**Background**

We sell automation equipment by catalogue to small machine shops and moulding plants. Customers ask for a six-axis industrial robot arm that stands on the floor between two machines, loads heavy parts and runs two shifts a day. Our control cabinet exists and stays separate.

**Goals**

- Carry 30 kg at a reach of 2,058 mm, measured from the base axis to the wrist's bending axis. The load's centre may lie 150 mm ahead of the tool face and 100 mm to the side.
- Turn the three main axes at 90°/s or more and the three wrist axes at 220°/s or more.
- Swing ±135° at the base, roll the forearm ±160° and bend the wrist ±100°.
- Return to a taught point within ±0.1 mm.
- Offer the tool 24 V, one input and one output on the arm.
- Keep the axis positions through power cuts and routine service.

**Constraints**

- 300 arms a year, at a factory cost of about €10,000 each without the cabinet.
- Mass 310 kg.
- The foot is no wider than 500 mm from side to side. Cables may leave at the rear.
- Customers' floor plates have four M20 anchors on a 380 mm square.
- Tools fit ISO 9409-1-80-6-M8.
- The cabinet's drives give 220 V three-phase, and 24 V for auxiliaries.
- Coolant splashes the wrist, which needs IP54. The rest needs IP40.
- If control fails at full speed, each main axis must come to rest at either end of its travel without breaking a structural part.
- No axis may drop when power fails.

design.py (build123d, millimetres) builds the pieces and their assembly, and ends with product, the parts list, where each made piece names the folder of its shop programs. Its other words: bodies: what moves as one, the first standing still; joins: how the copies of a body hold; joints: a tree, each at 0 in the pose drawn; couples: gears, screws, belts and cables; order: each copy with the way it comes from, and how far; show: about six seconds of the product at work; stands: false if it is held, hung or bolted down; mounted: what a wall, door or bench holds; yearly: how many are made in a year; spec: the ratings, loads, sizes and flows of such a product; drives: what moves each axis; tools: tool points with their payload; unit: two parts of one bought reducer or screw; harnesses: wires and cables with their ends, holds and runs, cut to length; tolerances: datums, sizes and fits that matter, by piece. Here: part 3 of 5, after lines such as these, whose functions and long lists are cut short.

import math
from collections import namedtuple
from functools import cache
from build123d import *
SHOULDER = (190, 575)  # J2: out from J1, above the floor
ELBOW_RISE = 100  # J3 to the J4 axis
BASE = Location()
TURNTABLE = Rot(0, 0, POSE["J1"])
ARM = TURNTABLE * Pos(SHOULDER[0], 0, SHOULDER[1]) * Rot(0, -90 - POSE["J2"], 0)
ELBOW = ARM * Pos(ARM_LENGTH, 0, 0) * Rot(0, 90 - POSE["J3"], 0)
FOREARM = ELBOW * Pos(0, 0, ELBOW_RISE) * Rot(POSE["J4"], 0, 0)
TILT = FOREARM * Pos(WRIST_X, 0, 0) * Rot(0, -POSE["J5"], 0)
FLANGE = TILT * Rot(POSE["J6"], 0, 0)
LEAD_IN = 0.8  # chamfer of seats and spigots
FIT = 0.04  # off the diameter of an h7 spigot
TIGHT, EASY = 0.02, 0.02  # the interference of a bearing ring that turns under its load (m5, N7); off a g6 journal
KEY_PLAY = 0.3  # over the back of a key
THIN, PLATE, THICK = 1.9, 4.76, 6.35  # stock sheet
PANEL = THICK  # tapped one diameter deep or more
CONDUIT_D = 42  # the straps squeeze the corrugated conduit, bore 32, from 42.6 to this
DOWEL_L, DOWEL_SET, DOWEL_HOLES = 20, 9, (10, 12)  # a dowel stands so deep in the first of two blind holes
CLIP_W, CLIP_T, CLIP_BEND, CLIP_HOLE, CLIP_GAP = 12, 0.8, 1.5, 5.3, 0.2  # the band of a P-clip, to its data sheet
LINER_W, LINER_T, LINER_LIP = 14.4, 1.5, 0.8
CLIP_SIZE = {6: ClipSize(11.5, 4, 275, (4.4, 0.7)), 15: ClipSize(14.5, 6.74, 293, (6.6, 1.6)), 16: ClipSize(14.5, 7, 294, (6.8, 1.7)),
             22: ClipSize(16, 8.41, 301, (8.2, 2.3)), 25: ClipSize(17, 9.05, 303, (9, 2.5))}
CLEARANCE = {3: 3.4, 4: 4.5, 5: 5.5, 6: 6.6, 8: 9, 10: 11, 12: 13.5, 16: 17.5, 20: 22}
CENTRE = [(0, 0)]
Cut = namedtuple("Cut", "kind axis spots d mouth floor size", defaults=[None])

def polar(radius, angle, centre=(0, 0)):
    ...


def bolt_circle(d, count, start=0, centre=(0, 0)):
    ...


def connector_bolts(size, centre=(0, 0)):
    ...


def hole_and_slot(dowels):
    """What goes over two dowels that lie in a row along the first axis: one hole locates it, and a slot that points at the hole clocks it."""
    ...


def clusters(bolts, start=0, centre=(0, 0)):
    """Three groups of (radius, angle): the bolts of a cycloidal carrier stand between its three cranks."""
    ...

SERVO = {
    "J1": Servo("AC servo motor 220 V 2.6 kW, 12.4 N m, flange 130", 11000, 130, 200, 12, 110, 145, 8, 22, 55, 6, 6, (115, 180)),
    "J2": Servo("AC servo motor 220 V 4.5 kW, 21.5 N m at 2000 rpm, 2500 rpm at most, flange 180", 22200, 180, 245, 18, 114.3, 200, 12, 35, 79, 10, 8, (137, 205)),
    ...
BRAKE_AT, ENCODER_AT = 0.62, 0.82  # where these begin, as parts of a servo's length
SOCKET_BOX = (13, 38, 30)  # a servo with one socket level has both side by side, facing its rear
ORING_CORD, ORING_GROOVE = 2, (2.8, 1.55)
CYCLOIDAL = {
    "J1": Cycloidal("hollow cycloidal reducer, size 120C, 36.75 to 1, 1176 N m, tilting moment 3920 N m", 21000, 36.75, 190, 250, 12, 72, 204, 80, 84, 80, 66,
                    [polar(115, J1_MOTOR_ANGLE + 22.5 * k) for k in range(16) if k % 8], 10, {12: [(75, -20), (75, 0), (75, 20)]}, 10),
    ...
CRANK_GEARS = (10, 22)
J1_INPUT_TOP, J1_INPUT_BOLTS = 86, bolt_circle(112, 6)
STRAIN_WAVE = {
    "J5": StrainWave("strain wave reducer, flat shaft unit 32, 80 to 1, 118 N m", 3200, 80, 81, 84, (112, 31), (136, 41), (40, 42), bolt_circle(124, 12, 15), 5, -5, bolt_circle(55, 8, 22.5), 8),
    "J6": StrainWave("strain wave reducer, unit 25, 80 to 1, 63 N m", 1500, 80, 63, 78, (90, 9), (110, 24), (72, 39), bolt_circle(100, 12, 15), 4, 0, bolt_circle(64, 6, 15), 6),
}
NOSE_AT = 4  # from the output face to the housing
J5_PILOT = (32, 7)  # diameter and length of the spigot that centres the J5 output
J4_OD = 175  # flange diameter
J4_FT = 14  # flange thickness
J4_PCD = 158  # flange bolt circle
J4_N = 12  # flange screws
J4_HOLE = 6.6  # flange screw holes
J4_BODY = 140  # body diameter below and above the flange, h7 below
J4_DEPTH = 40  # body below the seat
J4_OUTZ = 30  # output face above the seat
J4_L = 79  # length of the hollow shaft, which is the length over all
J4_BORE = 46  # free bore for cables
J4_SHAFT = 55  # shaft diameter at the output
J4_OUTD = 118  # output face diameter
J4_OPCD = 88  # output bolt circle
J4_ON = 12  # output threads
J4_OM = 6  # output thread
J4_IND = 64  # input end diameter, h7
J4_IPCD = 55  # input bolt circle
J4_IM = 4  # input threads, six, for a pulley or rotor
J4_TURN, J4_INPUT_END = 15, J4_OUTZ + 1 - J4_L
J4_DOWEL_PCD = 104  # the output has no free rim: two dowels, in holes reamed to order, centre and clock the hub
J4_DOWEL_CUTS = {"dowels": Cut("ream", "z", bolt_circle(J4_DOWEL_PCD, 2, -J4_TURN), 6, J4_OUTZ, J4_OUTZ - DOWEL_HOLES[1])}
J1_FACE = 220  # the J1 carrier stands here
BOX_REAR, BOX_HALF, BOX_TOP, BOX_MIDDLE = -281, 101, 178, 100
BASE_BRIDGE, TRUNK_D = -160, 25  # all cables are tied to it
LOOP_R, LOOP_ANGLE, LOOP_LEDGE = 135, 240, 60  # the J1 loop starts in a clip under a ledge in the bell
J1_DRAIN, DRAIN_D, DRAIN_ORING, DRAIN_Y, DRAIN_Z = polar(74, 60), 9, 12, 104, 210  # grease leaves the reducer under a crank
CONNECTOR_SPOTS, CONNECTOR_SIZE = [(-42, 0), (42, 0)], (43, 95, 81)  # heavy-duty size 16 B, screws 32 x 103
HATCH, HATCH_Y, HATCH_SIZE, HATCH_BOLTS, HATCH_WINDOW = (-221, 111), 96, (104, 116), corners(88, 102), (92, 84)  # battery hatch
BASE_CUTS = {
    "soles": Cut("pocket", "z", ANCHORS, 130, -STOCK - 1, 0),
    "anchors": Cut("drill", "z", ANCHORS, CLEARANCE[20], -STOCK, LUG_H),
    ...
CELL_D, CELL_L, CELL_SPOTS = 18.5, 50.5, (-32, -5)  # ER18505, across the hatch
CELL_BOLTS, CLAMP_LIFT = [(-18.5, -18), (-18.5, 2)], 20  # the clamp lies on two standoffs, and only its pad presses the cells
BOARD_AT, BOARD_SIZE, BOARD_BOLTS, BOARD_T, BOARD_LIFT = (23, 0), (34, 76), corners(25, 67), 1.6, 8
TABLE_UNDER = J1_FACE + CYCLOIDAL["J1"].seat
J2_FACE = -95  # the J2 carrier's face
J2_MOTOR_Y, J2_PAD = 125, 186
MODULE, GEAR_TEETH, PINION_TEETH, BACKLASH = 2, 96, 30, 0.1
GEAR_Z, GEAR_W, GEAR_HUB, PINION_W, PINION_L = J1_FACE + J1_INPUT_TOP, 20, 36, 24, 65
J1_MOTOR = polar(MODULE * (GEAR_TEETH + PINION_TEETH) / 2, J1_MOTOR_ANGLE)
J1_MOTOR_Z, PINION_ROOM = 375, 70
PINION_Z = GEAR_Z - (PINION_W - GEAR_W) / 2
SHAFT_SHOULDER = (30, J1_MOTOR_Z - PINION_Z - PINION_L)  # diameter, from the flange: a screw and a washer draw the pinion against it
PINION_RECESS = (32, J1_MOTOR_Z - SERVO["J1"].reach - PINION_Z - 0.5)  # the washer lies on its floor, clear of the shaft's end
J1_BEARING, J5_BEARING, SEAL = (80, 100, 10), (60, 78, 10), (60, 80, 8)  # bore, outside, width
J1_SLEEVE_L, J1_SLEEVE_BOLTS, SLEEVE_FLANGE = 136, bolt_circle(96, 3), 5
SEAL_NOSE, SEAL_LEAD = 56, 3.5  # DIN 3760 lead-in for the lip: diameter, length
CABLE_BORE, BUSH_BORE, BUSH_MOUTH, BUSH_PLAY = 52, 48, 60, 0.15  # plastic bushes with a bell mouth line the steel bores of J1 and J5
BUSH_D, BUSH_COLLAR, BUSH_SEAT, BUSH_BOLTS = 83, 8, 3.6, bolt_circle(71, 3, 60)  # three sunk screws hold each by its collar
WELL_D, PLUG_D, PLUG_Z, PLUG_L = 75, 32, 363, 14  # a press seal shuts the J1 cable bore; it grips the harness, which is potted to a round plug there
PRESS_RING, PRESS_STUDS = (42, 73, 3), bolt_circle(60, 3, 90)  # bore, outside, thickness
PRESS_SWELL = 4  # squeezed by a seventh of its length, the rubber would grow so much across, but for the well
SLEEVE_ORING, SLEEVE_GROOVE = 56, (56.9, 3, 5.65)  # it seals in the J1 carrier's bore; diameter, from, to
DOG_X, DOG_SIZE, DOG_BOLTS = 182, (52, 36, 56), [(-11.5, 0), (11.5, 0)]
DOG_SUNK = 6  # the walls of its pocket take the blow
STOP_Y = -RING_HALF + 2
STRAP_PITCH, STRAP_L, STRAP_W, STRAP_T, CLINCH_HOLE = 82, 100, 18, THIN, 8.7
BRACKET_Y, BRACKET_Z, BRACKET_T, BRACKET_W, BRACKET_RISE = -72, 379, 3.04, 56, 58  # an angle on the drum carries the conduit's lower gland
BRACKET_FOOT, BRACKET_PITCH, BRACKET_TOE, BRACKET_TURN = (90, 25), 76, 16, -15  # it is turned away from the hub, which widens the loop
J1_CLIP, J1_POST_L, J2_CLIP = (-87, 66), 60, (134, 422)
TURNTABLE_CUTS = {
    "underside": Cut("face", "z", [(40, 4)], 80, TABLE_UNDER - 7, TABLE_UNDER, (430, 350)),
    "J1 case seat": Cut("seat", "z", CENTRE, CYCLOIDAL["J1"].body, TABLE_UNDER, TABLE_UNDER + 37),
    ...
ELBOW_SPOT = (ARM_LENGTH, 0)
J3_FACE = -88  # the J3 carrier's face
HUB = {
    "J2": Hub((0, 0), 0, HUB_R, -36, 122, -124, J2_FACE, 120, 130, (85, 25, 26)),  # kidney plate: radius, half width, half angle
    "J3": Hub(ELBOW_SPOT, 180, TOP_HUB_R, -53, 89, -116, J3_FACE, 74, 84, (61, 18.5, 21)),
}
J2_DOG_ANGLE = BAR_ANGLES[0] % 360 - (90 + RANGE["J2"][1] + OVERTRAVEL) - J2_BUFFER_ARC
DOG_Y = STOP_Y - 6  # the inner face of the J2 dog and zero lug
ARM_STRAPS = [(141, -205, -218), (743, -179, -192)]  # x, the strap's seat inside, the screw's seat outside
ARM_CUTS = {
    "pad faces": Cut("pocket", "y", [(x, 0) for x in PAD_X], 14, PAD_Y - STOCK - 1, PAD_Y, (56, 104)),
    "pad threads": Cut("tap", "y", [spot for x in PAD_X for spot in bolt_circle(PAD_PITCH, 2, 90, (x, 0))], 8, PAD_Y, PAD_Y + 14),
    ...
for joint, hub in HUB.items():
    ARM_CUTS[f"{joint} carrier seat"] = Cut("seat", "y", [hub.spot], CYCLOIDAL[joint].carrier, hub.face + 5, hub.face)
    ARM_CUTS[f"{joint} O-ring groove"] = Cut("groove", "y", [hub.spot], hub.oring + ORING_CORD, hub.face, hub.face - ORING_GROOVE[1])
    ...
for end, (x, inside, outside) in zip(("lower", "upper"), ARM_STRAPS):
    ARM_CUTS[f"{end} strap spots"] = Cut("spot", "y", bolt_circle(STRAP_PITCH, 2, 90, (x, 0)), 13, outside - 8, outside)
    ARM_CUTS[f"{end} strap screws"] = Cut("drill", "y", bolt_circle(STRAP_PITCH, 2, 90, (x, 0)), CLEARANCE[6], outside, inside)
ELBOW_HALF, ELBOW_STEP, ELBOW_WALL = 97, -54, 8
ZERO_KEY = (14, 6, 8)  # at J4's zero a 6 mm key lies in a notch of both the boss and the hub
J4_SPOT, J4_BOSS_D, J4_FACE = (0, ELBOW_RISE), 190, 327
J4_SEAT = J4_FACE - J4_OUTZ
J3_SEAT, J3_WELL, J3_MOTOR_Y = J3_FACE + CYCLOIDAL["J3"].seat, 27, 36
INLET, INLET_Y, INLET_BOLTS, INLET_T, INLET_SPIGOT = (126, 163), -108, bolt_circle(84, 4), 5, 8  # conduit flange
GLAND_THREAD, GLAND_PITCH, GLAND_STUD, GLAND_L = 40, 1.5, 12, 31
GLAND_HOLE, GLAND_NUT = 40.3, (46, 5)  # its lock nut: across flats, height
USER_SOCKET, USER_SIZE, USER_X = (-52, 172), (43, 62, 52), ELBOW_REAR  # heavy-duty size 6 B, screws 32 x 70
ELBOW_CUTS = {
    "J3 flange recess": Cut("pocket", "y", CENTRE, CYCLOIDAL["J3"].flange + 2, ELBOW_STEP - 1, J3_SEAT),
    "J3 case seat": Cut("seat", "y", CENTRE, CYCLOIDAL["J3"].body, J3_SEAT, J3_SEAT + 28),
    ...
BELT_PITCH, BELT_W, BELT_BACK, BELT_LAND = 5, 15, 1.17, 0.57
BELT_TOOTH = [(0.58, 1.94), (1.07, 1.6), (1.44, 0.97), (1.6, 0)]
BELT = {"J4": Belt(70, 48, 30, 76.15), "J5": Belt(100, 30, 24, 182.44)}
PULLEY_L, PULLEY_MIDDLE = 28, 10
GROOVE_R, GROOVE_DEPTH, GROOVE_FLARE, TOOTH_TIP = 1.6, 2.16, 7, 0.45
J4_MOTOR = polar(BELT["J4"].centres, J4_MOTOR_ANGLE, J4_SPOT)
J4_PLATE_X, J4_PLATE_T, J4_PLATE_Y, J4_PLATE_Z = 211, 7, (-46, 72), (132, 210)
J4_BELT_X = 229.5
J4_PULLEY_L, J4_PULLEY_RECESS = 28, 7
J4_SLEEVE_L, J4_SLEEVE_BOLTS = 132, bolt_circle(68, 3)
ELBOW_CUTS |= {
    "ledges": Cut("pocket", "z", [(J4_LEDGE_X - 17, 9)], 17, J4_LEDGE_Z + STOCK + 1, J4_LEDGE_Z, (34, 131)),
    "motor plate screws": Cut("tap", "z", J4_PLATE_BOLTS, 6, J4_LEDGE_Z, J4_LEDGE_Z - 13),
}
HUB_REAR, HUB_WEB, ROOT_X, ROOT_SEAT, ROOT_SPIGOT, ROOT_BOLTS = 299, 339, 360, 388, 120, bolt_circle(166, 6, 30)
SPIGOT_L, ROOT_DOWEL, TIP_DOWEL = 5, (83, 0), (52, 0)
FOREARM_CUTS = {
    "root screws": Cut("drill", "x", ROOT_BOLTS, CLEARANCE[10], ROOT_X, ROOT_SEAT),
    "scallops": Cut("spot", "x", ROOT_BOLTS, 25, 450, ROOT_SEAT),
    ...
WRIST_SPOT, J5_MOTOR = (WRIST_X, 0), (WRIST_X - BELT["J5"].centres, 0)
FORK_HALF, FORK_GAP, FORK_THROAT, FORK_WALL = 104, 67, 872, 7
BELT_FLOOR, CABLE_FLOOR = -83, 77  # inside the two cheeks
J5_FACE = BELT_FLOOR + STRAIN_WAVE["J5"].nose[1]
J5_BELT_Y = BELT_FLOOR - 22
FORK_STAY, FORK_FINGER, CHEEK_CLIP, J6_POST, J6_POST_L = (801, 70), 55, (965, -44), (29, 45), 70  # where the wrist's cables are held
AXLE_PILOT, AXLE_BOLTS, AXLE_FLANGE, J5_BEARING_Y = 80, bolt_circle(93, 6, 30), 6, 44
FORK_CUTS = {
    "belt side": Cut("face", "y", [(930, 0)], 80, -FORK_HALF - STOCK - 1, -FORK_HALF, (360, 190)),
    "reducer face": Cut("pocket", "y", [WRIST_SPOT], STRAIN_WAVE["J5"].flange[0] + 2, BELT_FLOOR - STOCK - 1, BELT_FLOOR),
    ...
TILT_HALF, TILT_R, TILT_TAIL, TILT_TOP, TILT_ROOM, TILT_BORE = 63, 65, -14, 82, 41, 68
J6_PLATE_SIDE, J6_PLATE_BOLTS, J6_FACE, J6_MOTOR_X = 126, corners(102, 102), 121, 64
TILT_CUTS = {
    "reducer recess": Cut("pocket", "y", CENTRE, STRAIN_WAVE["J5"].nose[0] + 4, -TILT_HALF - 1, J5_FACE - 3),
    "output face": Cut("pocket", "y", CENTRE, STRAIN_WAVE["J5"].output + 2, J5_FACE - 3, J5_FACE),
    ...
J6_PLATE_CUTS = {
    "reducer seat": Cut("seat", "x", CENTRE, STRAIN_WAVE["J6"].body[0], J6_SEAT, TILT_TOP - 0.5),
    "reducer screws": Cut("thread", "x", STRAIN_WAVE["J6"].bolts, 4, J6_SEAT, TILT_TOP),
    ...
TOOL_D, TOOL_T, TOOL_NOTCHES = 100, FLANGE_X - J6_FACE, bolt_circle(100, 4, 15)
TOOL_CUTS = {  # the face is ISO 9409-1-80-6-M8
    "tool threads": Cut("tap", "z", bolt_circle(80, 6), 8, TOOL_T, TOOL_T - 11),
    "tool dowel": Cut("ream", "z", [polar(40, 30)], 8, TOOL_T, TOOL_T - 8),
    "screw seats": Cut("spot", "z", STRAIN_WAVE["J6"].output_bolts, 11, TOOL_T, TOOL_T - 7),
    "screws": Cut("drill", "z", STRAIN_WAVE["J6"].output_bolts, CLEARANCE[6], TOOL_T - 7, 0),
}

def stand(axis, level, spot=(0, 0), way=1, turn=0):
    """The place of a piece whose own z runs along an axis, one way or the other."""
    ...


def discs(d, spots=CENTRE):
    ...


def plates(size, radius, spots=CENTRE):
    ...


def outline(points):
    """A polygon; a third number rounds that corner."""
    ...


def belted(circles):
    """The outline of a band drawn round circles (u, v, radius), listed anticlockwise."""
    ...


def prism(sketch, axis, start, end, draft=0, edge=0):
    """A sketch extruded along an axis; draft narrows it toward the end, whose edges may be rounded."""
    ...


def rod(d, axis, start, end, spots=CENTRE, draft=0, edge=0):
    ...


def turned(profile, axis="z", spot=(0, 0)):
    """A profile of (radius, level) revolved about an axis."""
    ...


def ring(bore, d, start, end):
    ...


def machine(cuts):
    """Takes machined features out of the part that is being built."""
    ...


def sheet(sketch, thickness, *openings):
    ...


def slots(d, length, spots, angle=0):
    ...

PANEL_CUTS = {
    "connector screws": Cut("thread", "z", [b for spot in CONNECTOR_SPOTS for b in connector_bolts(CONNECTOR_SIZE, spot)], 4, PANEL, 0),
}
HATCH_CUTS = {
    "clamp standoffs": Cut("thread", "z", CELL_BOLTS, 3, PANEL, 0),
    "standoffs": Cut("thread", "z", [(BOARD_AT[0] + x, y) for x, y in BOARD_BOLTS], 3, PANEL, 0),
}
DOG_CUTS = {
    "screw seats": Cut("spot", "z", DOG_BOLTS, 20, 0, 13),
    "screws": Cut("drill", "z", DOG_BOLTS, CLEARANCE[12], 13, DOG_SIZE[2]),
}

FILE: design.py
# ---------------------------------------------------------------- turned pieces
# A turned piece is its outside and its bore, each a row of (diameter, from, to) along z; a taper adds the diameter that it ends at.
Blank = namedtuple("Blank", "outside bore")
EDGE = 0.5  # every outer corner of a turned piece is chamfered
HUB_FRONT, HUB_FLOOR, HUB_SKIRT = ROOT_X - J4_FACE, HUB_WEB - J4_FACE, HUB_REAR - J4_FACE
AXLE_END = CABLE_FLOOR - TILT_ROOM - 0.5
BUSH_L = AXLE_FLANGE + AXLE_END


def seal_track(d, start, end):
    return [(d, start, end - SEAL_LEAD), (d, end - SEAL_LEAD, end, SEAL_NOSE)]


BLANK = {
    "J1 sleeve": Blank([(108, -SLEEVE_FLANGE, 0), *seal_track(SEAL[0] - FIT, 0, J1_SLEEVE_L)], [(CABLE_BORE, -SLEEVE_FLANGE, J1_SLEEVE_L)]),
    "Cable bush": Blank([(BUSH_D, -BUSH_COLLAR, 0), (CABLE_BORE - BUSH_PLAY, 0, BUSH_L)],
                        [(BUSH_MOUTH, -BUSH_COLLAR, -5, BUSH_BORE + 5), (BUSH_BORE + 5, -5, 2, BUSH_BORE), (BUSH_BORE, 2, BUSH_L)]),
    "J1 centre gear": Blank([(MODULE * (GEAR_TEETH + 2), 0, GEAR_W), (86, GEAR_W, GEAR_HUB - J1_BEARING[2]), (J1_BEARING[0] + TIGHT, GEAR_HUB - J1_BEARING[2], GEAR_HUB)], [(80, 0, 4), (68, 4, GEAR_HUB)]),
    "J1 pinion": Blank([(MODULE * (PINION_TEETH + 2), 0, PINION_W), (40, PINION_W, PINION_L)], [(PINION_RECESS[0], 0, PINION_RECESS[1]), (SERVO["J1"].shaft, PINION_RECESS[1], PINION_L)]),
    "Conduit flange": Blank([(52 - FIT, -INLET_SPIGOT, 0), (98, 0, INLET_T)], [(GLAND_THREAD, -INLET_SPIGOT, INLET_T)]),
    "J4 hub": Blank([(J4_BOSS_D, HUB_SKIRT, HUB_FRONT)], [(180, HUB_SKIRT, 0), (58, 0, 2), (43, 2, HUB_FLOOR), (ROOT_SPIGOT, HUB_FLOOR, HUB_FRONT)]),
    "J4 sleeve": Blank([(76, -SLEEVE_FLANGE, 0), (42.8, 0, J4_SLEEVE_L)], [(37, -SLEEVE_FLANGE, J4_SLEEVE_L)]),
    "J5 axle": Blank([(108, -AXLE_FLANGE, 0), (AXLE_PILOT - FIT, 0, 10), *seal_track(J5_BEARING[0] - EASY, 10, AXLE_END)], [(CABLE_BORE, -AXLE_FLANGE, AXLE_END)]),
    "Tool flange": Blank([(TOOL_D, -2, TOOL_T)], [(STRAIN_WAVE["J6"].output, -2, 0), (30, 0, TOOL_T - 6), (50, TOOL_T - 6, TOOL_T)]),
}
J1_SLEEVE_CUTS = {"screws": Cut("drill", "z", J1_SLEEVE_BOLTS, CLEARANCE[5], -SLEEVE_FLANGE, 0), "bush screws": Cut("thread", "z", BUSH_BOLTS, 4, -SLEEVE_FLANGE, 0)}
BUSH_CUTS = {"screw seats": Cut("spot", "z", BUSH_BOLTS, 8, -BUSH_COLLAR, -BUSH_SEAT), "screws": Cut("drill", "z", BUSH_BOLTS, CLEARANCE[4], -BUSH_SEAT, 0)}
GEAR_CUTS = {
    "screw seats": Cut("spot", "z", J1_INPUT_BOLTS, 11, GEAR_W, GEAR_W - 6.2),
    "screws": Cut("drill", "z", J1_INPUT_BOLTS, CLEARANCE[6], GEAR_W - 6.2, 0),
    "grease holes": Cut("drill", "z", bolt_circle(152, 3, 30), 8, GEAR_W, 0),
}
PINION_CUTS = {"set screw": Cut("thread", "x", [(0, 46)], 6, 20, SERVO["J1"].shaft / 2)}
INLET_CUTS = {"screws": Cut("drill", "z", INLET_BOLTS, CLEARANCE[5], INLET_T, 0)}
J4_HUB_DOWELS = Cut("ream", "z", bolt_circle(J4_DOWEL_PCD, 2), 6, 0, DOWEL_HOLES[0])

J4_HUB_CUTS = {
    "output screws": Cut("drill", "z", bolt_circle(J4_OPCD, J4_ON, J4_TURN), CLEARANCE[J4_OM], HUB_FLOOR, 0),
    "sleeve screws": Cut("thread", "z", J4_SLEEVE_BOLTS, 4, HUB_FLOOR, 0),
    "forearm screws": Cut("tap", "z", ROOT_BOLTS, 10, HUB_FRONT, HUB_FRONT - 25),
    "forearm dowel": Cut("ream", "z", [ROOT_DOWEL], 6, HUB_FRONT, HUB_FRONT - DOWEL_HOLES[0]),
    **hole_and_slot(J4_HUB_DOWELS),
    "J4 zero notch": Cut("slot", "z", [(J4_BOSS_D / 2 - 2, 0)], 5, HUB_SKIRT, HUB_SKIRT + ZERO_KEY[2], ZERO_KEY[:2]),
}
J4_SLEEVE_CUTS = {"screws": Cut("drill", "z", J4_SLEEVE_BOLTS, CLEARANCE[4], -SLEEVE_FLANGE, 0)}
AXLE_CUTS = {"screws": Cut("drill", "z", AXLE_BOLTS, CLEARANCE[5], -AXLE_FLANGE, 0), "bush screws": Cut("tap", "z", BUSH_BOLTS, 4, -AXLE_FLANGE, 0)}


def contour(steps, side):
    """The (radius, z) corners of an outside (side 1) or a bore (side -1), with its chamfers."""
    points = []
    for k, (d, start, end, *taper) in enumerate(steps):
        r = d / 2
        if taper:
            points += [(r, start), (taper[0] / 2, end)]
            continue
        stands_out = [not 0 <= n < len(steps) or len(steps[n]) == 3 and side * (d - steps[n][0]) > 0 for n in (k - 1, k + 1)]
        points += [(r - side * EDGE, start), (r, start + EDGE)] if stands_out[0] else [(r, start)]
        points += [(r, end - EDGE), (r - side * EDGE, end)] if stands_out[1] else [(r, end)]
    return list(dict.fromkeys(points))


def turned_piece(name, cuts):
    with BuildPart() as piece:
        add(turned(contour(BLANK[name].outside, 1) + contour(BLANK[name].bore, -1)[::-1]))
        if cuts:
            machine(cuts)
    return piece.part


def tooth_gaps(teeth):
    """The gaps of a 20 degree involute gear that has a tooth on +x."""
    pitch = MODULE * teeth / 2
    base, root, tip = pitch * math.cos(math.radians(20)), pitch - 1.25 * MODULE, pitch + MODULE + 0.2

    def half_gap(r):
        roll = [math.acos(min(base / radius, 1)) for radius in (r, pitch)]
        return 90 / teeth + math.degrees(BACKLASH / 2 / pitch + math.tan(roll[0]) - roll[0] - math.tan(roll[1]) + roll[1])

    radii = [root + (tip - root) * k / 6 for k in range(7)]
    with BuildSketch() as gap:
        with BuildLine():
            for side in (1, -1):
                Spline(*[polar(r, side * half_gap(r)) for r in radii])
            for r in (root, tip):
                Line(polar(r, half_gap(r)), polar(r, -half_gap(r)))
        make_face()
    return Sketch() + [Rot(0, 0, 360 * (k + 0.5) / teeth) * gap.sketch for k in range(teeth)]


def key_top(shaft, key):
    """How far a DIN 6885 key stands from its shaft's axis."""
    return shaft / 2 + {5: 2, 6: 2.5, 10: 3}[key]


def keyway(shaft, key, start, end):
    depth = key_top(shaft, key) + KEY_PLAY
    return prism(plates((depth, key), 0, [(depth / 2, 0)]), "z", start, end)


def make_j1_sleeve():
    with BuildPart() as sleeve:
        add(turned_piece("J1 sleeve", J1_SLEEVE_CUTS))
        add(ring(SLEEVE_GROOVE[0], SEAL[0], *SLEEVE_GROOVE[1:]), mode=Mode.SUBTRACT)
    return sleeve.part


def make_j1_centre_gear():
    with BuildPart() as gear:
        add(turned_piece("J1 centre gear", GEAR_CUTS))
        extrude(tooth_gaps(GEAR_TEETH), GEAR_W, dir=(0, 0, 1), mode=Mode.SUBTRACT)
    return gear.part


def make_j1_pinion():
    with BuildPart() as pinion:
        add(turned_piece("J1 pinion", PINION_CUTS))
        extrude(tooth_gaps(PINION_TEETH), PINION_W, dir=(0, 0, 1), mode=Mode.SUBTRACT)
        add(keyway(SERVO["J1"].shaft, SERVO["J1"].key, 0, PINION_L), mode=Mode.SUBTRACT)
    return pinion.part


def make_conduit_flange():  # its bore is threaded for the gland
    return turned_piece("Conduit flange", INLET_CUTS)


@cache
def make_cable_bush():
    return turned_piece("Cable bush", BUSH_CUTS)


def make_j4_hub():  # its recess clears the end of the input shaft
    return turned_piece("J4 hub", J4_HUB_CUTS)


def make_j4_sleeve():
    return turned_piece("J4 sleeve", J4_SLEEVE_CUTS)


def make_j5_axle():
    return turned_piece("J5 axle", AXLE_CUTS)


TOOL_NOTCH_CUTS = {"notches": Cut("spot", "z", TOOL_NOTCHES, 9.525, TOOL_T, -2)}  # they let a key reach the reducer's screws


def make_tool_flange():
    return turned_piece("Tool flange", TOOL_CUTS | TOOL_NOTCH_CUTS)


# ---------------------------------------------------------------- bought units
RUN = 0.3  # running gap inside a unit


def oring_groove(spigot, face, way):
    """The groove in a flange's face, round its spigot; way points into the flange."""
    middle = oring_bore(spigot) + ORING_CORD
    return ring(middle - ORING_GROOVE[0], middle + ORING_GROOVE[0], face, face + way * ORING_GROOVE[1])


def oring_bore(spigot):
    return round(spigot) + 4


@cache
def make_oring(bore):
    with BuildPart() as oring:
        Torus((bore + ORING_CORD) / 2, ORING_CORD / 2)
    return oring.part


def servo_section(m):
    with BuildSketch() as section:
        Circle(0.49 * m.side)
        for turn in (0, 90):
            RectangleRounded(m.side - 1, 0.52 * m.side, 0.03 * m.side, rotation=turn)
    return section.sketch


def socket_height(m):
    """From a servo's axis to the mouths of its sockets."""
    return m.side / 2 + {180: 28, 130: 20}.get(m.side, 6)


def socket_places(m):
    """The mouths of the power and the encoder socket; z points out of them, x along their pins."""
    if len(m.sockets) == 1:
        return [stand("z", -m.sockets[0], (socket_height(m), side * SOCKET_BOX[1] / 4), -1, 90) for side in (-1, 1)]
    return [stand("x", socket_height(m), (0, -z)) for z in m.sockets]


def make_servo_stator(joint):
    m = SERVO[joint]
    with BuildPart() as stator:
        add(prism(plates((m.side, m.side), 0.05 * m.side), "z", 0, -m.flange))
        add(prism(servo_section(m), "z", -m.flange, -BRAKE_AT * m.length))
        add(rod(m.pilot - FIT, "z", 0, 3, edge=0.5))
        if len(m.sockets) == 1:
            add(prism(plates(SOCKET_BOX[:2], 2, [(socket_height(m), 0)]), "z", -m.sockets[0], -min(m.sockets[0] - SOCKET_BOX[2], BRAKE_AT * m.length - 10), edge=1))
        else:
            rail = m.side / 2 + {180: 26, 130: 8}.get(m.side, 3)  # stepped terminal box, with the sockets on it
            width, middle = 0.27 * m.side, [(0, -sum(m.sockets) / 2)]
            add(prism(plates((width, m.sockets[1] - m.sockets[0] + width), 3, middle), "x", m.side / 2 - 0.5, rail, edge=1))
            add(prism(plates((1.4 * width, 1.4 * width), 3, [(0, -m.sockets[0])]), "x", m.side / 2 - 0.5, (m.side / 2 + rail) / 2, edge=1))
            add(rod(0.17 * m.side + 4, "x", rail, socket_height(m), [(0, -z) for z in m.sockets]))
        add(rod(CLEARANCE[m.screw], "z", 0, -m.flange, bolt_circle(m.bolts, 4, 45)), mode=Mode.SUBTRACT)
        add(rod(0.5 * m.side + 1, "z", -m.flange - 6, -m.length), mode=Mode.SUBTRACT)
        add(rod(m.shaft + 0.1, "z", 3, -m.length), mode=Mode.SUBTRACT)
        if joint in CYCLOIDAL:
            add(oring_groove(m.pilot, 0, -1), mode=Mode.SUBTRACT)
            for side in (1, -1):  # sunk panels for the labels
                add(prism(plates((0.38 * m.side, 0.4 * m.length), 4, [(0, -0.31 * m.length)]), "y", side * m.side / 2, side * (m.side / 2 - 4)), mode=Mode.SUBTRACT)
    return stator.part


def make_servo_brake(joint):
    m = SERVO[joint]
    front = -BRAKE_AT * m.length
    with BuildPart() as brake:
        add(prism(servo_section(m), "z", front, -ENCODER_AT * m.length, edge=0.6))
        add(rod(0.6 * m.side + 1, "z", front, front - 5), mode=Mode.SUBTRACT)
        add(rod(m.shaft + 0.1, "z", 0, -m.length), mode=Mode.SUBTRACT)
    return brake.part


def make_servo_encoder(joint):
    m = SERVO[joint]
    with BuildPart() as encoder:
        add(rod(0.98 * m.side, "z", -ENCODER_AT * m.length, -m.length, edge=0.05 * m.side))
        add(prism(plates((m.side - 1, 0.52 * m.side), 0.03 * m.side), "z", -ENCODER_AT * m.length, 1 - m.length))
        add(rod(0.7 * m.side, "z", -ENCODER_AT * m.length, 4 - m.length), mode=Mode.SUBTRACT)
    return encoder.part


def shaft_end_cuts(joint):
    m = SERVO[joint]
    return {"end screw": Cut("thread", "z", CENTRE, m.end_screw, m.reach, m.reach - 3 * m.end_screw)}


def shaft_key(shaft, key, start, end):
    return prism(slots(key, end - start - key, [(0, (start + end) / 2)], 90), "x", shaft / 4, key_top(shaft, key))


def make_servo_rotor(joint):
    m = SERVO[joint]
    brake, encoder = -BRAKE_AT * m.length, -ENCODER_AT * m.length
    with BuildPart() as rotor:
        add(rod(m.shaft - 0.01, "z", encoder - 8, m.reach, edge=0.8))
        add(rod(0.5 * m.side, "z", -m.flange - 6 - RUN, brake + 4))  # magnets
        add(rod(0.6 * m.side, "z", brake - RUN, brake - 5 + RUN))  # brake disc
        add(rod(0.5 * m.side, "z", encoder - 6, encoder - 8))  # code disc
        add(shaft_key(m.shaft, m.key, 0.25 * m.reach, m.reach - 1))
        if joint == "J1":
            add(rod(SHAFT_SHOULDER[0], "z", 3 + RUN, SHAFT_SHOULDER[1]))
        machine(shaft_end_cuts(joint))
    return rotor.part


def stack(c, part):
    """A height inside a cycloidal reducer's case, which holds a bearing, two discs and a bearing."""
    return c.face + part * (c.length - c.face)


def make_cycloidal_case(joint):
    c = CYCLOIDAL[joint]
    with BuildPart() as case:
        add(turned(contour([(c.flange, c.face, c.seat), (c.body - FIT, c.seat, c.length)], 1) + [(c.carrier / 2 + RUN, c.length), (c.carrier / 2 + RUN, c.face)]))
        add(rod(CLEARANCE[c.screw], "z", c.face, c.seat, c.bolts), mode=Mode.SUBTRACT)
        if joint == "J1":
            add(rod(17, "z", c.face, J1_SCREW_SEAT, c.bolts), mode=Mode.SUBTRACT)
        add(oring_groove(c.body, c.seat, -1), mode=Mode.SUBTRACT)
    return case.part


J1_SCREW_SEAT = 28


def carrier_cuts(joint):
    cuts = {size: Cut("thread", "z", clusters(bolts), size, 0, 2 * size) for size, bolts in CYCLOIDAL[joint].output.items()}
    return cuts | ({"sleeve": Cut("thread", "z", J1_SLEEVE_BOLTS, 5, 0, 10)} if joint == "J1" else {})


def make_cycloidal_carrier(joint):
    c = CYCLOIDAL[joint]
    cranks = bolt_circle(2 * c.crank, 3, 60)
    with BuildPart() as carrier:
        add(rod(c.carrier - FIT, "z", stack(c, 0.28), 0, edge=LEAD_IN))
        add(rod(c.carrier - FIT, "z", stack(c, 0.72), c.length - 1))
        add(rod(0.16 * c.carrier, "z", stack(c, 0.28), stack(c, 0.72), bolt_circle(0.7 * c.carrier, 3)))  # posts
        add([Pos(0, 0, stack(c, part)) * make_main_bearing(joint) for part in MAIN_BEARINGS], mode=Mode.SUBTRACT)
        add(rod(2 * c.crank - c.sun + 1, "z", CRANK_GEARS[0] - RUN, CRANK_GEARS[1] + RUN, cranks), mode=Mode.SUBTRACT)
        add(rod(20, "z", CRANK_GEARS[0], c.length, cranks), mode=Mode.SUBTRACT)
        add(rod(c.bore, "z", CRANK_GEARS[0] - RUN, c.length), mode=Mode.SUBTRACT)
        add(rod(min(c.bore, SEAL[0]), "z", 0, c.length), mode=Mode.SUBTRACT)
        if joint == "J1":
            add(rod(DRAIN_D, "z", 0, CRANK_GEARS[0], [J1_DRAIN]), mode=Mode.SUBTRACT)
        machine(carrier_cuts(joint))
    return carrier.part


MAIN_BEARINGS, CYCLOID_DISCS, THROW = (0.06, 0.76), (0.29, 0.505), 1.5


@cache
def make_main_bearing(joint):  # angular contact
    c = CYCLOIDAL[joint]
    return ring(c.carrier - 2 * c.bearing, c.carrier + 2 * RUN, 0, 0.18 * (c.length - c.face))


@cache
def make_cycloid_disc(joint):  # its lobes and the case's pins are left off
    c = CYCLOIDAL[joint]
    holes = discs(c.bore + 6), discs(28, bolt_circle(2 * c.crank, 3, 60)), discs(0.16 * c.carrier + 5, bolt_circle(0.7 * c.carrier, 3))
    return sheet(discs(c.carrier - 2 * THROW), 0.205 * (c.length - c.face), *holes)


@cache
def make_crank(joint):  # its spur gear is a plain wheel
    c = CYCLOIDAL[joint]
    wheel = 2 * c.crank - c.sun
    if c.face < CRANK_GEARS[1]:  # it turns inside the main bearing
        wheel = min(wheel, c.carrier - 2 * c.crank - 2 * c.bearing)
    with BuildPart() as crank:
        add(rod(wheel - 2 * RUN, "z", *CRANK_GEARS))
        add(rod(20, "z", CRANK_GEARS[1], c.length - 2))
        for part, side in zip(CYCLOID_DISCS, (1, -1)):
            add(rod(28, "z", stack(c, part), stack(c, part + 0.205), [(side * THROW, 0)]))
    return crank.part


J1_INPUT_CUTS = {"gear screws": Cut("thread", "z", J1_INPUT_BOLTS, 6, J1_INPUT_TOP, J1_INPUT_TOP - 6.5)}


def make_j1_input_shaft():
    c = CYCLOIDAL["J1"]
    with BuildPart() as shaft:
        add(ring(68, c.sun - 0.01, CRANK_GEARS[0], J1_INPUT_TOP + 3))
        add(ring(68, c.bore - 0.1, stack(c, 0.75), J1_INPUT_TOP))  # journal
        add(ring(68, 126, J1_INPUT_TOP - 6.5, J1_INPUT_TOP))
        machine(J1_INPUT_CUTS)
    return shaft.part


def input_gear_length(joint):
    """From the motor's flange to the far face of the crank gears."""
    return {"J2": J2_MOTOR_Y - J2_FACE, "J3": J3_MOTOR_Y - J3_FACE}[joint] - CRANK_GEARS[0]


def make_input_gear(joint):
    c, m, length = CYCLOIDAL[joint], SERVO[joint], input_gear_length(joint)
    with BuildPart() as gear:
        add([rod(1.55 * m.shaft, "z", 8, m.reach + 7, edge=2), rod(c.sun, "z", 8, length, edge=1)])
        add([rod(m.shaft, "z", 0, m.reach), keyway(m.shaft, m.key, 0, m.reach), rod(CLEARANCE[m.end_screw], "z", 0, length)], mode=Mode.SUBTRACT)
    return gear.part


def wave_heights(joint):
    """Where a strain wave unit's output disc and its flexspline end."""
    length = STRAIN_WAVE[joint].body[1]
    return round(0.35 * length), length - 6


@cache
def make_crossed_roller_bearing(joint):
    w = STRAIN_WAVE[joint]
    return ring(w.output - 6, w.output + 10, NOSE_AT + 2, wave_heights(joint)[0] - 2)


def make_wave_housing(joint):
    w, (disc, cup) = STRAIN_WAVE[joint], wave_heights(joint)
    bore = {"J5": 14.1, "J6": 27}[joint]
    with BuildPart() as housing:
        outside = contour([(w.nose[0] - FIT, NOSE_AT, w.nose[1]), (w.flange[0], w.nose[1], w.flange[1]), (w.body[0] - FIT, w.flange[1], w.body[1])], 1)
        inside = [(bore / 2, w.body[1]), (bore / 2, cup + RUN), (w.spline / 2 + RUN, cup + RUN), (w.spline / 2 + RUN, disc + RUN), (w.output / 2 + RUN, disc + RUN), (w.output / 2 + RUN, NOSE_AT)]
        add(turned(outside + inside))
        add(make_crossed_roller_bearing(joint), mode=Mode.SUBTRACT)
        add(rod(CLEARANCE[w.screw], "z", w.nose[1], w.flange[1], w.bolts), mode=Mode.SUBTRACT)
        if w.sunk:
            face = w.nose[1] if w.sunk > 0 else w.flange[1]
            add(rod(HEAD[w.screw][0] + 1, "z", face, face + w.sunk, w.bolts), mode=Mode.SUBTRACT)
    return housing.part


def output_cuts(joint):
    w = STRAIN_WAVE[joint]
    cuts = {"output": Cut("thread", "z", w.output_bolts, w.output_screw, 0, 12)}
    return cuts | ({"draw screw": Cut("port", "z", CENTRE, 10, 0, wave_heights(joint)[0])} if joint == "J6" else {})  # the screw and its key pass here


def make_wave_output(joint):
    """The output disc with the flexspline's cup."""
    w, (disc, cup) = STRAIN_WAVE[joint], wave_heights(joint)
    with BuildPart() as output:
        add([rod(w.output - FIT, "z", disc, 0, edge=0.5), ring(w.spline - 2, w.spline, disc, cup)])
        add(ring(w.output - 6.1, w.output + 10, NOSE_AT + 1.95, disc - 1.95), mode=Mode.SUBTRACT)  # raceway
        if joint == "J5":
            add(rod(J5_PILOT[0] - EASY, "z", 0, -J5_PILOT[1], edge=LEAD_IN))
        machine(output_cuts(joint))
    return output.part


J6_SHAFT_END = J6_FACE - J6_MOTOR_X - SERVO["J6"].reach


def make_wave_generator(joint):
    w, m, cup = STRAIN_WAVE[joint], SERVO[joint], wave_heights(joint)[1]
    with BuildPart() as generator:
        add(rod(w.spline - 2 - 2 * RUN, "z", cup - 10, cup))  # the cam is drawn round
        if joint == "J5":
            end = J5_FACE - BELT_FLOOR + m.reach
            add([rod(m.shaft - 0.01, "z", cup, end, edge=0.8), shaft_key(m.shaft, m.key, end - 26, end - 1)])
        if joint == "J6":
            add(rod(26, "z", cup, cup + 16))
            add([rod(m.shaft, "z", J6_SHAFT_END, 60), keyway(m.shaft, m.key, J6_SHAFT_END, 60), rod(CLEARANCE[m.end_screw], "z", 0, 60)], mode=Mode.SUBTRACT)
    return generator.part


def make_j4_housing():
    up = (Align.CENTER, Align.CENTER, Align.MIN)
    with BuildPart() as case:
        with Locations((0, 0, -J4_DEPTH)):
            Cylinder(J4_BODY / 2, J4_DEPTH + J4_OUTZ - 1, align=up)
        chamfer(case.edges().filter_by(GeomType.CIRCLE), 0.8)
        Cylinder(J4_OD / 2, J4_FT, align=up)
        with Locations((0, 0, J4_FT)):
            with PolarLocations(J4_PCD / 2, J4_N):
                Hole(J4_HOLE / 2, J4_FT)
        with BuildSketch(Plane.XY.offset(0.2 * J4_DEPTH - J4_DEPTH)):  # joint of the input cover
            Circle(J4_BODY / 2 + 1)
            Circle(J4_BODY / 2 - 0.4, mode=Mode.SUBTRACT)
        extrude(amount=0.5, mode=Mode.SUBTRACT)
        with Locations((0, 0, -J4_DEPTH)):
            with PolarLocations(0.43 * J4_BODY, 6, start_angle=30):  # sunk screws of the cover
                Cylinder(0.035 * J4_BODY, 4, mode=Mode.SUBTRACT)
        with Locations((0, 0, 2)):  # the output turns in here, on its rollers
            Cylinder(J4_OUTD / 2 + 0.45, J4_OUTZ, align=up, mode=Mode.SUBTRACT)
        Hole(J4_SHAFT / 2 + 0.45)
    return case.part


def make_j4_output():
    with BuildPart() as disc:
        with Locations((0, 0, 2.3)):
            Cylinder(J4_OUTD / 2, J4_OUTZ - 2.3, align=(Align.CENTER, Align.CENTER, Align.MIN))
        chamfer(disc.edges().filter_by(GeomType.CIRCLE), 0.5)
        with Locations((0, 0, J4_OUTZ)):
            with PolarLocations(J4_OPCD / 2, J4_ON):
                Hole(J4_OM / 2, 1.5 * J4_OM)
            Cylinder(J4_SHAFT / 2 + 2.5, 2, mode=Mode.SUBTRACT)  # seat of the shaft's seal
        Hole(J4_SHAFT / 2 + 0.45)
        machine(J4_DOWEL_CUTS)
    return disc.part


def make_j4_input_shaft():
    low, up = J4_OUTZ + 1 - J4_L, (Align.CENTER, Align.CENTER, Align.MIN)
    with BuildPart() as shaft:
        with Locations((0, 0, low)):
            Cylinder(J4_SHAFT / 2, J4_L, align=up)
            Cylinder(J4_IND / 2, -J4_DEPTH - 0.4 - low, align=up)
        with Locations((0, 0, low)):
            with PolarLocations(J4_IPCD / 2, 6):
                Cylinder(J4_IM / 2, 9, mode=Mode.SUBTRACT)
        Hole(J4_BORE / 2)
        chamfer(shaft.faces().sort_by(Axis.Z)[-1].edges(), 0.5)
    return shaft.part


def pulley_cuts(joint, teeth):
    m = SERVO[joint]
    return {"set screw": Cut("thread", "x", [(0, PULLEY_L - 4.5)], 4, {24: 14, 30: 17.5}[teeth], key_top(m.shaft, m.key))}


def pulley_diameter(teeth):
    return teeth * BELT_PITCH / math.pi - 2 * BELT_LAND


def pulley_teeth(teeth):
    """The hobbed HTD 5M form: round roots, flared flanks and rounded tips."""
    r = pulley_diameter(teeth) / 2
    root = r - GROOVE_DEPTH + GROOVE_R
    groove = belted([(root, 0, GROOVE_R), (root + 2, 0, GROOVE_R + 2 * math.sin(math.radians(GROOVE_FLARE)))])
    with BuildSketch() as wheel:
        Circle(r)
        with PolarLocations(0, teeth):
            add(groove, mode=Mode.SUBTRACT)
        fillet([v for v in wheel.vertices() if math.hypot(v.X, v.Y) > r - 0.01], TOOTH_TIP)
    return wheel.sketch


J4_PULLEY_CUTS = {"screws": Cut("drill", "z", bolt_circle(J4_IPCD, 6), CLEARANCE[J4_IM], J4_PULLEY_RECESS, J4_PULLEY_L)}


def make_j4_pulley():  # a stock pulley without flanges, bored and drilled to order
    with BuildPart() as pulley:
        extrude(Rot(0, 0, 180 / BELT["J4"].driven) * pulley_teeth(BELT["J4"].driven), BELT_W + 4)
        add(rod(70, "z", BELT_W + 4, J4_PULLEY_L + 4, edge=EDGE))
        add([rod(64, "z", 0, J4_PULLEY_RECESS), rod(J4_BORE + 1, "z", 0, J4_PULLEY_L)], mode=Mode.SUBTRACT)
        machine(J4_PULLEY_CUTS | {"pilot": Cut("seat", "z", CENTRE, J4_IND, J4_PULLEY_L + 4, J4_PULLEY_L)})
    return pulley.part


def make_pulley(joint, teeth):
    m, d = SERVO[joint], pulley_diameter(teeth)
    with BuildPart() as pulley:
        add(prism(pulley_teeth(teeth), "z", 1.5, BELT_W + 3.5))
        add([rod(d + 4.5, "z", z, z + 1.5) for z in (0, BELT_W + 3.5)])
        add(rod(2 * pulley_cuts(joint, teeth)["set screw"].mouth, "z", 2 * PULLEY_MIDDLE, PULLEY_L))
        add([rod(m.shaft, "z", 0, PULLEY_L), keyway(m.shaft, m.key, 0, PULLEY_L)], mode=Mode.SUBTRACT)
        machine(pulley_cuts(joint, teeth))
    return pulley.part


def make_belt(joint):
    """The driven pulley is at the origin, the motor's on +x."""
    b = BELT[joint]
    large, small = (teeth * BELT_PITCH / (2 * math.pi) for teeth in (b.driven, b.driver))
    path = belted([(0, 0, large), (b.centres, 0, small)]).wire()
    tooth = [(-u, depth) for u, depth in BELT_TOOTH[::-1]] + BELT_TOOTH
    inside = []
    for k in range(b.teeth):
        for u, depth in tooth:
            along = (k + 0.6 + u / BELT_PITCH) / b.teeth
            at, across = path.position_at(along), path.tangent_at(along).cross(Vector(0, 0, 1))
            at -= across * math.copysign(BELT_LAND + depth, across.dot(at - Vector(b.centres / 2, 0)))
            inside.append((at.X, at.Y))
    return sheet(belted([(0, 0, large + BELT_BACK), (b.centres, 0, small + BELT_BACK)]), BELT_W, outline(inside))


def make_bearing_ring(size, outer):
    bore, d, width = size
    pitch, ball = (bore + d) / 2, (d - bore) / 4
    with BuildPart() as race:
        add(ring(pitch + 0.6 * ball, d, 0, width) if outer else ring(bore, pitch - 0.6 * ball, 0, width))
        chamfer(race.edges().filter_by(GeomType.CIRCLE), 0.4)
        with Locations((0, 0, width / 2)):
            Torus(pitch / 2, 0.52 * ball, mode=Mode.SUBTRACT)
    return race.part


def make_bearing_balls(size):
    bore, d, width = size
    pitch, ball = (bore + d) / 2, (d - bore) / 4
    with BuildPart() as balls:
        add(ring(pitch - 0.35 * ball, pitch + 0.35 * ball, width / 2 - 0.2 * ball, width / 2 + 0.6 * ball))  # cage
        with Locations((0, 0, width / 2)):
            with PolarLocations(pitch / 2, 24):
                Sphere(ball / 2)
    return balls.part


@cache
def make_shaft_seal():
    r, outer, w = SEAL[0] / 2, SEAL[1] / 2, SEAL[2]
    return turned([(outer - 0.7, 0), (outer, 0.8), (outer, w - 0.8), (outer - 0.7, w), (outer - 2.6, w), (outer - 2.6, 2.2), (r + 2.6, 2.2), (r + 2.6, w - 0.4), (r + 1.8, w - 0.4), (r, w - 2.2), (r + 1.7, 2.2), (r + 1.7, 0)])


def make_connector_housing(size):
    width, height, depth = size
    with BuildPart() as housing:
        add(prism(plates((width, height + 18), 4), "z", 0, 5))
        add(prism(plates((width - 1, height - 4), 5), "z", 5, depth, edge=3))
        add(prism(plates((width - 20, height + 12), 3), "z", 14, depth - 9, edge=2))  # the two latches
        add(prism(plates((width - 9, height - 10), 2), "z", 0, depth - 4), mode=Mode.SUBTRACT)
        add(rod(CLEARANCE[4], "z", 0, 5, connector_bolts(size)), mode=Mode.SUBTRACT)
    return housing.part


INSERT_TAIL = 10


def make_connector_insert(size):
    return prism(plates((size[0] - 9, size[1] - 10), 2), "z", -INSERT_TAIL, 24)


@cache
def make_conduit_gland():
    """The claws of its lock ring stand in a groove of the conduit, whose end is sealed on the shoulder."""
    bore, claw = CONDUIT_D / 2, CONDUIT_D / 2 - 1.5
    with BuildPart() as gland:
        add([rod(GLAND_THREAD, "z", 0, -GLAND_STUD, edge=1), hexagon(55, 0, 9), rod(54, "z", 9, GLAND_L, edge=2)])
        add(turned([(0, -GLAND_STUD), (18, -GLAND_STUD), (16, 3 - GLAND_STUD), (16, 4), (bore, 4), (bore, 20), (claw, 20), (bore, 22.5), (bore, GLAND_L), (0, GLAND_L)]), mode=Mode.SUBTRACT)
    return gland.part


def make_gland_nut():
    across, height = GLAND_NUT
    with BuildPart() as nut:
        with BuildSketch():
            RegularPolygon(across / 2, 6, major_radius=False)
        extrude(amount=height)
        with Locations((0, 0, height / 2)):
            Cone(0.48 * across + 1.73 * height, 0.48 * across, height, mode=Mode.INTERSECT)  # the corners' bevel
            Cylinder(GLAND_THREAD / 2, height, mode=Mode.SUBTRACT)
    return nut.part


def make_cable_seal():  # as its rings swell it
    with BuildPart() as rubber:
        add(ring(PLUG_D, WELL_D + PRESS_SWELL, 0, PLUG_L))
        add(rod(5, "z", 0, PLUG_L, PRESS_STUDS), mode=Mode.SUBTRACT)
    return rubber.part


def make_cable_seal_rings():  # three studs and nuts draw them together
    bore, d, thickness = PRESS_RING
    top = PLUG_L + thickness
    with BuildPart() as rings:
        add([ring(bore, d, -thickness, 0), ring(bore, d, PLUG_L, top), rod(5, "z", 0, top + 5, PRESS_STUDS)])
        add([Pos(*spot) * hexagon(8, top, top + 4) for spot in PRESS_STUDS])
    return rings.part


@cache
def make_clip_band(d):  # the cable runs along y, and the screw stands at +x
    loop, bend, end = d / 2 + LINER_T + CLIP_T / 2, CLIP_BEND + CLIP_T / 2, CLIP_SIZE[d].reach + CLIP_W / 2
    centre, upper = loop + CLIP_T / 2, 1.5 * CLIP_T + CLIP_GAP
    fall = math.degrees(math.asin((centre - upper - bend) / (loop + bend)))
    heel = polar(loop + bend, fall)[0]
    with BuildPart() as band:
        with BuildLine(Plane.XZ) as path:
            Line((end, CLIP_T / 2), (0, CLIP_T / 2))
            CenterArc((0, centre), loop, -90, -270 - fall)
            CenterArc((heel, upper + bend), bend, 180 - fall, 90 + fall)
            Line((heel, upper), (end, upper))
        with BuildSketch(Plane(origin=(end, 0, CLIP_T / 2), x_dir=(0, 1, 0), z_dir=(-1, 0, 0))):
            Rectangle(CLIP_W, CLIP_T)
        sweep(path=path.line)
        with Locations((CLIP_SIZE[d].reach, 0)):
            Cylinder(CLIP_HOLE / 2, 10, mode=Mode.SUBTRACT)
        fillet(band.edges().filter_by(Axis.Z).group_by(Axis.X)[-1], 0.4 * CLIP_W)
    return band.part


def make_clip_liner(d):
    with BuildPart() as liner:
        with BuildSketch(Plane.YZ) as channel:  # it grips the band's edges
            with Locations((0, (CLIP_T + LINER_T - LINER_LIP) / 2)):
                Rectangle(LINER_W, CLIP_T + LINER_T + LINER_LIP)
            with Locations((0, CLIP_T / 2)):
                Rectangle(CLIP_W + 0.1, CLIP_T + 0.1, mode=Mode.SUBTRACT)
            with Locations((0, -0.5)):
                Rectangle(CLIP_W - 4, 1.2, mode=Mode.SUBTRACT)
        extrude(amount=CLIP_SIZE[d].run)
        revolve(channel.sketch, axis=Axis((0, 0, d / 2 + LINER_T + CLIP_T), (0, 1, 0)), revolution_arc=CLIP_SIZE[d].arc)
        split(bisect_by=Plane.XY)  # the screw presses the lips flat
    return liner.part


def make_cell():
    return rod(CELL_D, "z", 0, CELL_L, edge=1)


HEAD = {3: (5.5, 2.5), 4: (7, 3), 5: (8.5, 4), 6: (10, 5), 8: (13, 6), 10: (16, 8), 12: (18, 10), 16: (24, 14)}  # ISO 4762: diameter, key


def hexagon(across, start, end):
    with BuildSketch() as sketch:
        RegularPolygon(across / 2, 6, major_radius=False, rotation=30)
    return prism(sketch.sketch, "z", start, end)


@cache
def make_cap_screw(d, length):
    head, key = HEAD[d]
    with BuildPart() as screw:
        add(turned([(0, -length), (d / 2 - 0.6, -length), (d / 2, 0.6 - length), (d / 2, 0), (head / 2, 0), (head / 2, 0.9 * d), (head / 2 - 0.09 * d, d), (0, d)]))
        add(hexagon(key, 0.45 * d, d), mode=Mode.SUBTRACT)
    return screw.part


@cache
def make_set_screw(d, length):
    with BuildPart() as screw:
        add(rod(d, "z", 0, -length, edge=0.5))
        add(hexagon(d / 2, 0, -d / 2), mode=Mode.SUBTRACT)
    return screw.part


@cache
def make_screw_plug():
    with BuildPart() as plug:
        add([rod(10, "z", 0, -8, edge=0.5), rod(14, "z", 0, 3, edge=0.5)])
        add(hexagon(5, -2, 3), mode=Mode.SUBTRACT)
    return plug.part


STANDOFF_FLATS = {3: 5.5, 5: 8}


@cache
def make_standoff(d, length, stud):
    with BuildPart() as standoff:
        add([hexagon(STANDOFF_FLATS[d], 0, length), rod(d, "z", 0, -stud)])
        add(rod(d, "z", length, length - 2 * d), mode=Mode.SUBTRACT)
    return standoff.part


WASHER, PLATE_WASHER, SEALING_RING = (5.3, 10, 1), (6.4, 12, 1.6), (10.2, 13.4, 1)  # bore, outside, thickness


@cache
def make_washer(bore, d, thickness):
    return ring(bore, d, 0, thickness)


@cache
def make_clinch_nut():
    return turned([(3, -0.9), (CLINCH_HOLE / 2, -0.9), (CLINCH_HOLE / 2, 0), (5.5, 0), (5.5, 4), (3, 4)])


@cache
def make_dowel(d):
    return rod(d, "z", 0, DOWEL_L, edge=0.5)


# ---------------------------------------------------------------- places
J4_AXIS = ELBOW * Pos(0, 0, ELBOW_RISE)  # on the elbow, about the forearm's axis
MOTOR_AT = {
    "J1": TURNTABLE * stand("z", J1_MOTOR_Z, J1_MOTOR, -1, -90),
    "J2": TURNTABLE * stand("y", J2_MOTOR_Y, SHOULDER, -1, -90),
    "J3": ELBOW * stand("y", J3_MOTOR_Y, way=-1),
    "J4": ELBOW * stand("x", J4_PLATE_X, J4_MOTOR, turn=180),
    "J5": FOREARM * stand("y", BELT_FLOOR, J5_MOTOR, -1),
    "J6": TILT * stand("x", J6_MOTOR_X, turn=-90),
}
CASE_AT = {
    "J1": TURNTABLE * stand("z", J1_FACE),
    "J2": TURNTABLE * stand("y", J2_FACE, SHOULDER),
    "J3": ELBOW * stand("y", J3_FACE),
    "J4": J4_AXIS * stand("x", J4_SEAT, turn=J4_TURN),
    "J5": FOREARM * stand("y", J5_FACE, WRIST_SPOT, -1),
    "J6": TILT * stand("x", J6_FACE, way=-1),
}
OUTPUT_AT = {
    "J1": BASE * stand("z", J1_FACE),
    "J2": ARM * stand("y", J2_FACE),
    "J3": ARM * stand("y", J3_FACE, ELBOW_SPOT, turn=HUB["J3"].turn),
    "J4": FOREARM * stand("x", J4_SEAT, turn=J4_TURN),
    "J5": TILT * stand("y", J5_FACE, way=-1),
    "J6": FLANGE * stand("x", J6_FACE, way=-1, turn=30),
}
PINION_AT = TURNTABLE * stand("z", PINION_Z, J1_MOTOR, turn=180)
PINION_WASHER_AT = PINION_AT * stand("z", PINION_RECESS[1], way=-1)
CABLE_SEAL_AT = TURNTABLE * Pos(0, 0, PLUG_Z)

BRACKET_AT = TURNTABLE * Pos(0, BRACKET_Y, BRACKET_Z) * Rot(0, 0, BRACKET_TURN)
GEAR_AT = TURNTABLE * stand("z", GEAR_Z)
PANEL_AT = stand("x", BOX_REAR, (0, BOX_MIDDLE), -1)
HATCH_AT = stand("y", HATCH_Y + PANEL, HATCH, -1)  # its z points into the box
BOARD_PLACE = HATCH_AT * Pos(*BOARD_AT, PANEL + BOARD_LIFT)
CELLS_AT = [HATCH_AT * stand("y", -38, (x, PANEL + CELL_D / 2)) for x in CELL_SPOTS]
CONNECTORS_AT = [PANEL_AT * Pos(*spot, PANEL) for spot in CONNECTOR_SPOTS]
USER_AT = ELBOW * stand("x", USER_X, USER_SOCKET, -1)
DOG_AT = TURNTABLE * Pos(DOG_X, 0, TABLE_UNDER + DOG_SUNK - DOG_SIZE[2])
STOP_AT = TURNTABLE * stand("y", STOP_Y, SHOULDER, -1)
J2_BUFFER_AT = ARM * stand("y", DOG_Y, way=-1, turn=J2_DOG_ANGLE)
J3_STOP_AT = ELBOW * stand("y", ELBOW_STEP, way=-1)
STRAPS_AT = [ARM * stand("y", inside, (x, 0), turn=90) for x, inside, _ in ARM_STRAPS]
INLET_AT = ELBOW * stand("y", INLET_Y, INLET, -1)
GLANDS_AT = [INLET_AT * Pos(0, 0, INLET_T), BRACKET_AT * stand("y", 0, (0, BRACKET_RISE), -1)]
GLAND_NUT_AT = BRACKET_AT * stand("y", BRACKET_T, (0, BRACKET_RISE))
J4_HUB_AT = FOREARM * stand("x", J4_FACE)
J4_SLEEVE_AT = FOREARM * stand("x", HUB_WEB, way=-1)
J4_PULLEY_AT = J4_AXIS * stand("x", J4_SEAT + J4_INPUT_END - J4_PULLEY_L)
AXLE_AT = FOREARM * stand("y", CABLE_FLOOR, WRIST_SPOT, -1)
TOOL_AT = FLANGE * stand("x", J6_FACE)
CHEEKS_AT = [FOREARM * stand("y", side * FORK_HALF, way=side) for side in (-1, 1)]
PULLEYS = {  # joint, teeth, place
    "J4 motor pulley": ("J4", BELT["J4"].driver, MOTOR_AT["J4"] * Pos(0, 0, J4_BELT_X - PULLEY_MIDDLE - J4_PLATE_X)),
    "J5 motor pulley": ("J5", BELT["J5"].driver, MOTOR_AT["J5"] * Pos(0, 0, BELT_FLOOR - J5_BELT_Y - PULLEY_MIDDLE)),
    "J5 pulley": ("J5", BELT["J5"].driven, CASE_AT["J5"] * Pos(0, 0, J5_FACE - J5_BELT_Y - PULLEY_MIDDLE)),
}
PULLEY_SCREWS_AT = [at * stand("x", key_top(SERVO[joint].shaft, SERVO[joint].key) + 5, (0, PULLEY_L - 4.5)) for joint, _, at in PULLEYS.values()]
PINION_SCREW_AT = PINION_AT * stand("x", key_top(SERVO["J1"].shaft, SERVO["J1"].key) + 6, PINION_CUTS["set screw"].spots[0])


def over(frame, cut, grip=0):
    """The places of screws that go into a feature's mouth, through a piece that is grip thick."""
    way = math.copysign(1, cut.mouth - cut.floor)
    return [frame * stand(cut.axis, cut.mouth + way * grip, spot, way) for spot in cut.spots]


PLUGS_AT = {
    "turntable": [over(TURNTABLE, cut)[0] for cut in TURNTABLE_CUTS.values() if cut.kind == "port"],
    "lower arm": [over(ARM, cut)[0] for cut in ARM_CUTS.values() if cut.kind == "port"],
    "elbow": [over(ELBOW, cut)[0] for cut in ELBOW_CUTS.values() if cut.kind == "port"],
    "base": over(BASE, BASE_CUTS["J1 grease outlet"]),
    "tool flange": over(OUTPUT_AT["J6"], output_cuts("J6")["draw screw"]),
}
DOWELS_AT = [place for frame, cut in ((TILT, TILT_CUTS["dowels"]), (J4_HUB_AT, J4_HUB_DOWELS), (J4_HUB_AT, J4_HUB_CUTS["forearm dowel"]), (FOREARM, FOREARM_CUTS["tip dowel"]))
             for place in over(frame, cut, -DOWEL_SET)]
STOP_DOWELS_AT = over(TURNTABLE, TURNTABLE_CUTS["stop dowels"], -DOWEL_SET) + over(ELBOW, ELBOW_CUTS["stop dowels"], -DOWEL_SET)
BUSHES_AT = [OUTPUT_AT["J1"] * Pos(0, 0, -SLEEVE_FLANGE), AXLE_AT * Pos(0, 0, -AXLE_FLANGE)]
EARTHS_AT = over(BASE, BASE_CUTS["earth screw"]) + over(BASE, BASE_CUTS["screen screw"])
ELBOW_POST_L, POST_STUD = 40, 7
ELBOW_POST_AT = ELBOW * stand("y", ELBOW_WALL - ELBOW_HALF, ELBOW_CUTS["bracket threads"].spots[0])
J6_POST_AT = over(TILT, J6_PLATE_CUTS["clip post"])[0]
J1_POST_AT = over(TURNTABLE, TURNTABLE_CUTS["J1 clip screw"])[0]
Clip = namedtuple("Clip", "body d place")
CLIPS = {
    "Base cable clip-1": Clip("base", TRUNK_D, over(BASE, BASE_CUTS["clip screw"])[0] * Rot(0, 0, -LOOP_ANGLE)),
    "J1 cable clip-1": Clip("turntable", 15, J1_POST_AT * Pos(0, 0, J1_POST_L) * Rot(0, 0, 220)),
    "J2 cable clip-1": Clip("turntable", 16, over(TURNTABLE, TURNTABLE_CUTS["J2 clip screw"])[0] * Rot(0, 0, 90)),
    "Elbow cable clip-1": Clip("elbow", 22, ELBOW_POST_AT * Pos(0, 0, ELBOW_POST_L) * Rot(0, 0, 163)),
    "Wrist cable clip-1": Clip("forearm", 6, over(FOREARM, FORK_CUTS["clip screw"])[0] * Rot(0, 0, -80)),
    "Wrist cable clip-2": Clip("tilt housing", 6, J6_POST_AT * Pos(0, 0, J6_POST_L) * Rot(0, 0, -42)),
}
LINERS = {name: name.replace("cable clip", "clip liner") for name in CLIPS}
J2_GRIP, J3_GRIP = (HUB[joint].face - HUB[joint].floor + PLATE for joint in HUB)

# Socket cap screws, grade 12.9, zinc flake: the body that carries them, size, length, places.
# In iron and steel M8, M10 and M12 take 37, 73 and 128 N m. With head or thread in aluminium, M4, M5, M6, M8 and M10 take 2.8, 5.5, 9, 22 and 45.
# Their threadlocker, and the liquid sealant on the wrist's metal joints, the panel and the hatch, are not drawn
Screws = namedtuple("Screws", "body d length places")
SCREWS = {
    "Panel screw": Screws("base", 6, 16, over(BASE, BASE_CUTS["panel screws"], PANEL)),
    "Connector screw": Screws("base", 4, 10, over(PANEL_AT, PANEL_CUTS["connector screws"], 5)),
    "Earth screw": Screws("base", 5, 10, [place * Pos(0, 0, WASHER[2]) for place in EARTHS_AT]),
    "Hatch screw": Screws("base", 5, 14, over(BASE, BASE_CUTS["hatch screws"], PANEL)),
    "Bottom screw": Screws("base", 5, 10, over(BASE, BASE_CUTS["bottom screws"], THIN)),
    "Battery clamp screw": Screws("base", 3, 6, over(HATCH_AT, HATCH_CUTS["clamp standoffs"], CLAMP_LIFT + THIN)),
    "Board screw": Screws("base", 3, 6, over(HATCH_AT, HATCH_CUTS["standoffs"], BOARD_LIFT + BOARD_T)),
    "J1 carrier screw": Screws("base", 12, 45, over(OUTPUT_AT["J1"], carrier_cuts("J1")[12], J1_FACE - BASE_CUTS["screw seats"].floor)),
    "J1 sleeve screw": Screws("base", 5, 12, over(OUTPUT_AT["J1"], J1_SLEEVE_CUTS["screws"])),
    "J1 bush screw": Screws("base", 4, 8, over(BUSHES_AT[0], BUSH_CUTS["screws"])),
    "J1 draw screw": Screws("J1 rotor", 6, 20, [PINION_WASHER_AT * Pos(0, 0, PLATE)]),
    "J1 gear screw": Screws("J1 input", 6, 20, over(GEAR_AT, GEAR_CUTS["screws"])),
    "J1 case screw": Screws("turntable", 10, 60, over(TURNTABLE, TURNTABLE_CUTS["J1 case screws"], CYCLOIDAL["J1"].seat - J1_SCREW_SEAT)),
    "J1 motor screw": Screws("turntable", 8, 25, over(TURNTABLE, TURNTABLE_CUTS["J1 motor screws"], SERVO["J1"].flange)),
    "Dog screw": Screws("turntable", 12, 60, over(DOG_AT, DOG_CUTS["screws"])),
